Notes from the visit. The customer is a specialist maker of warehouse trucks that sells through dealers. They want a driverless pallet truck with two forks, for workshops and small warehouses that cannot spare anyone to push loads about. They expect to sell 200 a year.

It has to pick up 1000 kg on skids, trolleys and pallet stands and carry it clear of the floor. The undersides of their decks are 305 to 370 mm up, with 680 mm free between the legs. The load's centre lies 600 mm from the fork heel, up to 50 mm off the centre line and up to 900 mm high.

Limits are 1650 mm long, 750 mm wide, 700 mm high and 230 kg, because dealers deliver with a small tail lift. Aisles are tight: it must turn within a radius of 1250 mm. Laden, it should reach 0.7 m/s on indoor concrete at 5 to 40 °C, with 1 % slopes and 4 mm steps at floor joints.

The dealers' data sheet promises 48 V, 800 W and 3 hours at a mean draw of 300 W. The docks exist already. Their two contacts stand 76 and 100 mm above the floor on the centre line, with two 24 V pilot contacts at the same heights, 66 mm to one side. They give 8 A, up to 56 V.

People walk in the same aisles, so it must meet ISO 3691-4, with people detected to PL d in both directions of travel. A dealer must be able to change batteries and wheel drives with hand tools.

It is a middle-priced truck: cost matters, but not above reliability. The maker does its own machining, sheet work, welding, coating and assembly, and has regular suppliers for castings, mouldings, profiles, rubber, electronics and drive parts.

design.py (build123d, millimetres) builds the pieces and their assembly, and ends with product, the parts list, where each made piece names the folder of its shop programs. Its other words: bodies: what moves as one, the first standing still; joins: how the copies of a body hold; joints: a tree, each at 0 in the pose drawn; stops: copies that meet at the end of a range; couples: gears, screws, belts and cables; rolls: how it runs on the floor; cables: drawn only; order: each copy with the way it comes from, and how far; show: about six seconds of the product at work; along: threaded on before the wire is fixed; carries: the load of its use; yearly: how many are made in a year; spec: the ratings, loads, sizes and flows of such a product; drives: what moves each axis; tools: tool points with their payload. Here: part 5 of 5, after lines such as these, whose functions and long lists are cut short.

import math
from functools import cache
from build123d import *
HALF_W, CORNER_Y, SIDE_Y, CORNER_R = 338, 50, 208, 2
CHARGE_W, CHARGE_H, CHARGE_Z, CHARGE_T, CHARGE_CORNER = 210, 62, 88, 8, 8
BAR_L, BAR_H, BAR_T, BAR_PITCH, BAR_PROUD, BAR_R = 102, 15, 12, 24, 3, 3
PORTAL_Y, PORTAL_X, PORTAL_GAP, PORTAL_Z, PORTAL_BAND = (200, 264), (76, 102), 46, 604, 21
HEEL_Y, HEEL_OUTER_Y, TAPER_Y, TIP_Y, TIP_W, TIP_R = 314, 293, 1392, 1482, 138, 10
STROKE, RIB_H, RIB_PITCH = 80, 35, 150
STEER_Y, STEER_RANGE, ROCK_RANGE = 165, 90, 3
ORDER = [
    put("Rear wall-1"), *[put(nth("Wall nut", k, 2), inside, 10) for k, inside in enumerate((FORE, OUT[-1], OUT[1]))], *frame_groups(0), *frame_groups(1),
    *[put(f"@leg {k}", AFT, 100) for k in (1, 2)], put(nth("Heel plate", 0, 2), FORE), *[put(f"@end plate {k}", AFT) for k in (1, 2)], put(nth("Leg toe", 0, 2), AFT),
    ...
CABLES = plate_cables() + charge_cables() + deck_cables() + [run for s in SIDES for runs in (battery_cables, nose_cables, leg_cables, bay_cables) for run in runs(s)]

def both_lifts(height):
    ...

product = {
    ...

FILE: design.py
    # Rails
    #   48 V: four 12.8 V 30 Ah LiFePO4 blocks in series, 51.2 V, the isolator in the middle, a 40 A fuse at plus; 6 mm2 wire to the terminal rail.
    #     Each block's BMS bears the whole string's voltage. It opens at 2.5 and 3.75 V a cell, on a short and over 60 C, and takes no charge under 0 C.
    #     The computer counts the charge from the drivers' currents and the standing load, shows it on the gauge, and docks at 20 % or at 50 V standing.
    #   48 V drives: rail, main contactor, rail, then 6 mm2 to each driver; 24 A to drive or 22 A to lift, never both; 56 A for a second.
    #     The board first charges the drivers through 47 ohms, 1.1 A, and closes the contactor when they are within 2 V of the battery.
    #     Both taps of this precharge, before and behind the contactor, pass a 2 A blade fuse at the rail before their lead leaves the plate.
    #   48 V charge: bars, plug, 1.5 mm2, charge contactor, 15 A blade fuse, rail; 8 A. The dock itself feeds this contactor's coil with 24 V through
    #     the pilot pins: the bars are dead off the dock, and a flat battery charges. The truck stays docked until the mirror contact has closed again.
    #     The dock charges to 56 V and stops at 1.5 A into the battery, with no float, which leaves room for the motors to brake into it.
    #     Once a week it holds 56 V for two hours, while the cells balance.
    #   24 V: 7.5 A blade fuse, converter, 6 A, to the board's "supply" plug and its 6.3 A fuse; 4.7 A at most. The converter cuts out at 44 V of battery.
    #   24 V safe: through the force-guided relays K1 and K2 in series to all eight brakes and the main contactor's coil; 1.9 A.   5 V: made on the board, 0.1 A.
    # Safety controller (yellow leads, each signal on two pulse-tested channels)
    #   In: stop button; deck lidar and both toe scanners, each with its warning field; the load wheels' speed and direction from the drivers. The reset
    #     button acts on its release, and only if the back contacts of K1, K2 and the main contactor are closed and the wheel brakes' supply is dead.
    #   Out: the stop request, to the drivers' quick-stop inputs and the board; the warning, to the board; the coils of K1 and K2, one channel each;
    #     safe torque off A and B, looped through all three drivers with the stop request, in a lead that holds no steady 24 V.
    #   In a warning field, 1500 ahead, the computer slows the truck to 0.3 m/s. A protective field, 600 ahead, or the stop button gives a controlled stop (SS1):
    #     the motors brake into the battery at 1.2 m/s2, 23 N m a wheel, and the laden truck stands in 340 from 0.78 m/s. Only then the torque goes off and
    #     K1 and K2 drop, so the brakes close on standing motors. If the speed leaves its ramp, or after 0.8 s, they drop at once: 390 at worst.
    #     At each docking the drivers pull on every closed brake with 1 N m, and one that slips keeps the truck there.
    #   Full speed is for travel forks first, behind the toe scanners. Going under a stand, their fields shrink and 0.3 m/s is the limit.
    #   Nose first nothing under the deck lidar's plane is seen: the controller holds the truck to 0.3 m/s, 55 J laden, beacon and sounder run, and the
    #     drivers stop it when a wheel is held back. It goes that way only to leave a stand and to dock, in marked zones.
    # Motors: orange lead 4 x 1 mm2 with a brake pair, green lead for the encoder; 6 A and 14 A peak at a wheel, 11 A and 15 A at a lift
    #   Middle driver: both nose wheels and their encoders, through the steering hub, in torsion leads for 360 degrees a metre; full lock asks 330.
    #   Right and left driver: wheel and lift of that leg with their encoders, its two limit sensors and load sensor (grey), and the rear jack's encoder (green).
    #     If the rear screw is half a turn off the front one, the belt has jumped or parted: the lift stops, and both its brakes close.
    #     The lifts weigh the load by their current; over 1100 kg, or 700 kg on one fork, it is set down again.
    #   Laden, the truck takes floor joints rolling: 3 mm at 0.15 m/s or more, 5 mm at 0.3.
    #     One that stopped at a joint backs off 150 for its run-up, but only once a low nose scanner watches that way.
    # Control board, by plug
    #   "drivers": CAN and 24 V, looped through all three (purple).   "encoder": steering encoder, CAN and 24 V.
    #   "computer": CAN and 24 V; the computer reads the lidar's scans (green) and has the antenna (black).
    #     Each of these three plugs has a TVS array on its CAN pair.
    #   "safety": 24 V for the safety controller and its three scanners, its two outputs, its checks, stop request and warning.
    #   "brakes": wheel brakes, 1.2 A, and lift and jack brakes, 1.6 A; the drivers' terminals only pass them on to the leads (grey).
    #   "contactors": the main coil and both mirror contacts.   "precharge": the two fused taps.   "heel": the deck is over the heel sensor,
    #     which is set to 150; nothing is lifted without it, or if it has not gone dark since the last load.
    #     To grease the jacks, a board laid across the empty forks, over the sensor, stands in for the deck.
    #   "release": while its key is held over, the release switch opens the wheel brakes, from the truck's 24 V or from 24 V at the service socket.
    #   Switched outputs: both fans, both lights, beacon, sounder and gauge (grey).
    "cables": CABLES,
    "order": ORDER,
    "show": [{"move": {"roll": 360}, "seconds": 1.2}, {"move": both_lifts(STROKE), "seconds": 2.6}, {"light": True, "seconds": 0.2}, {"move": {"roll": 0}, "seconds": 1.2},
             {"move": {"steering": STEER_RANGE}, "seconds": 0.6}, {"move": {"steering": 0, **both_lifts(0)}, "seconds": 2.6}],
    # watts is the output of the four wheel motors, or of both lifts; run_hours holds for a mean draw of 300 W
    "spec": {"grams": 205000, "size": [TIP_Y + CHARGE_T + BAR_PROUD, 2 * HALF_W, PORTAL_Z + 29], "volts": 48, "watts": 800, "run_hours": 3},
}
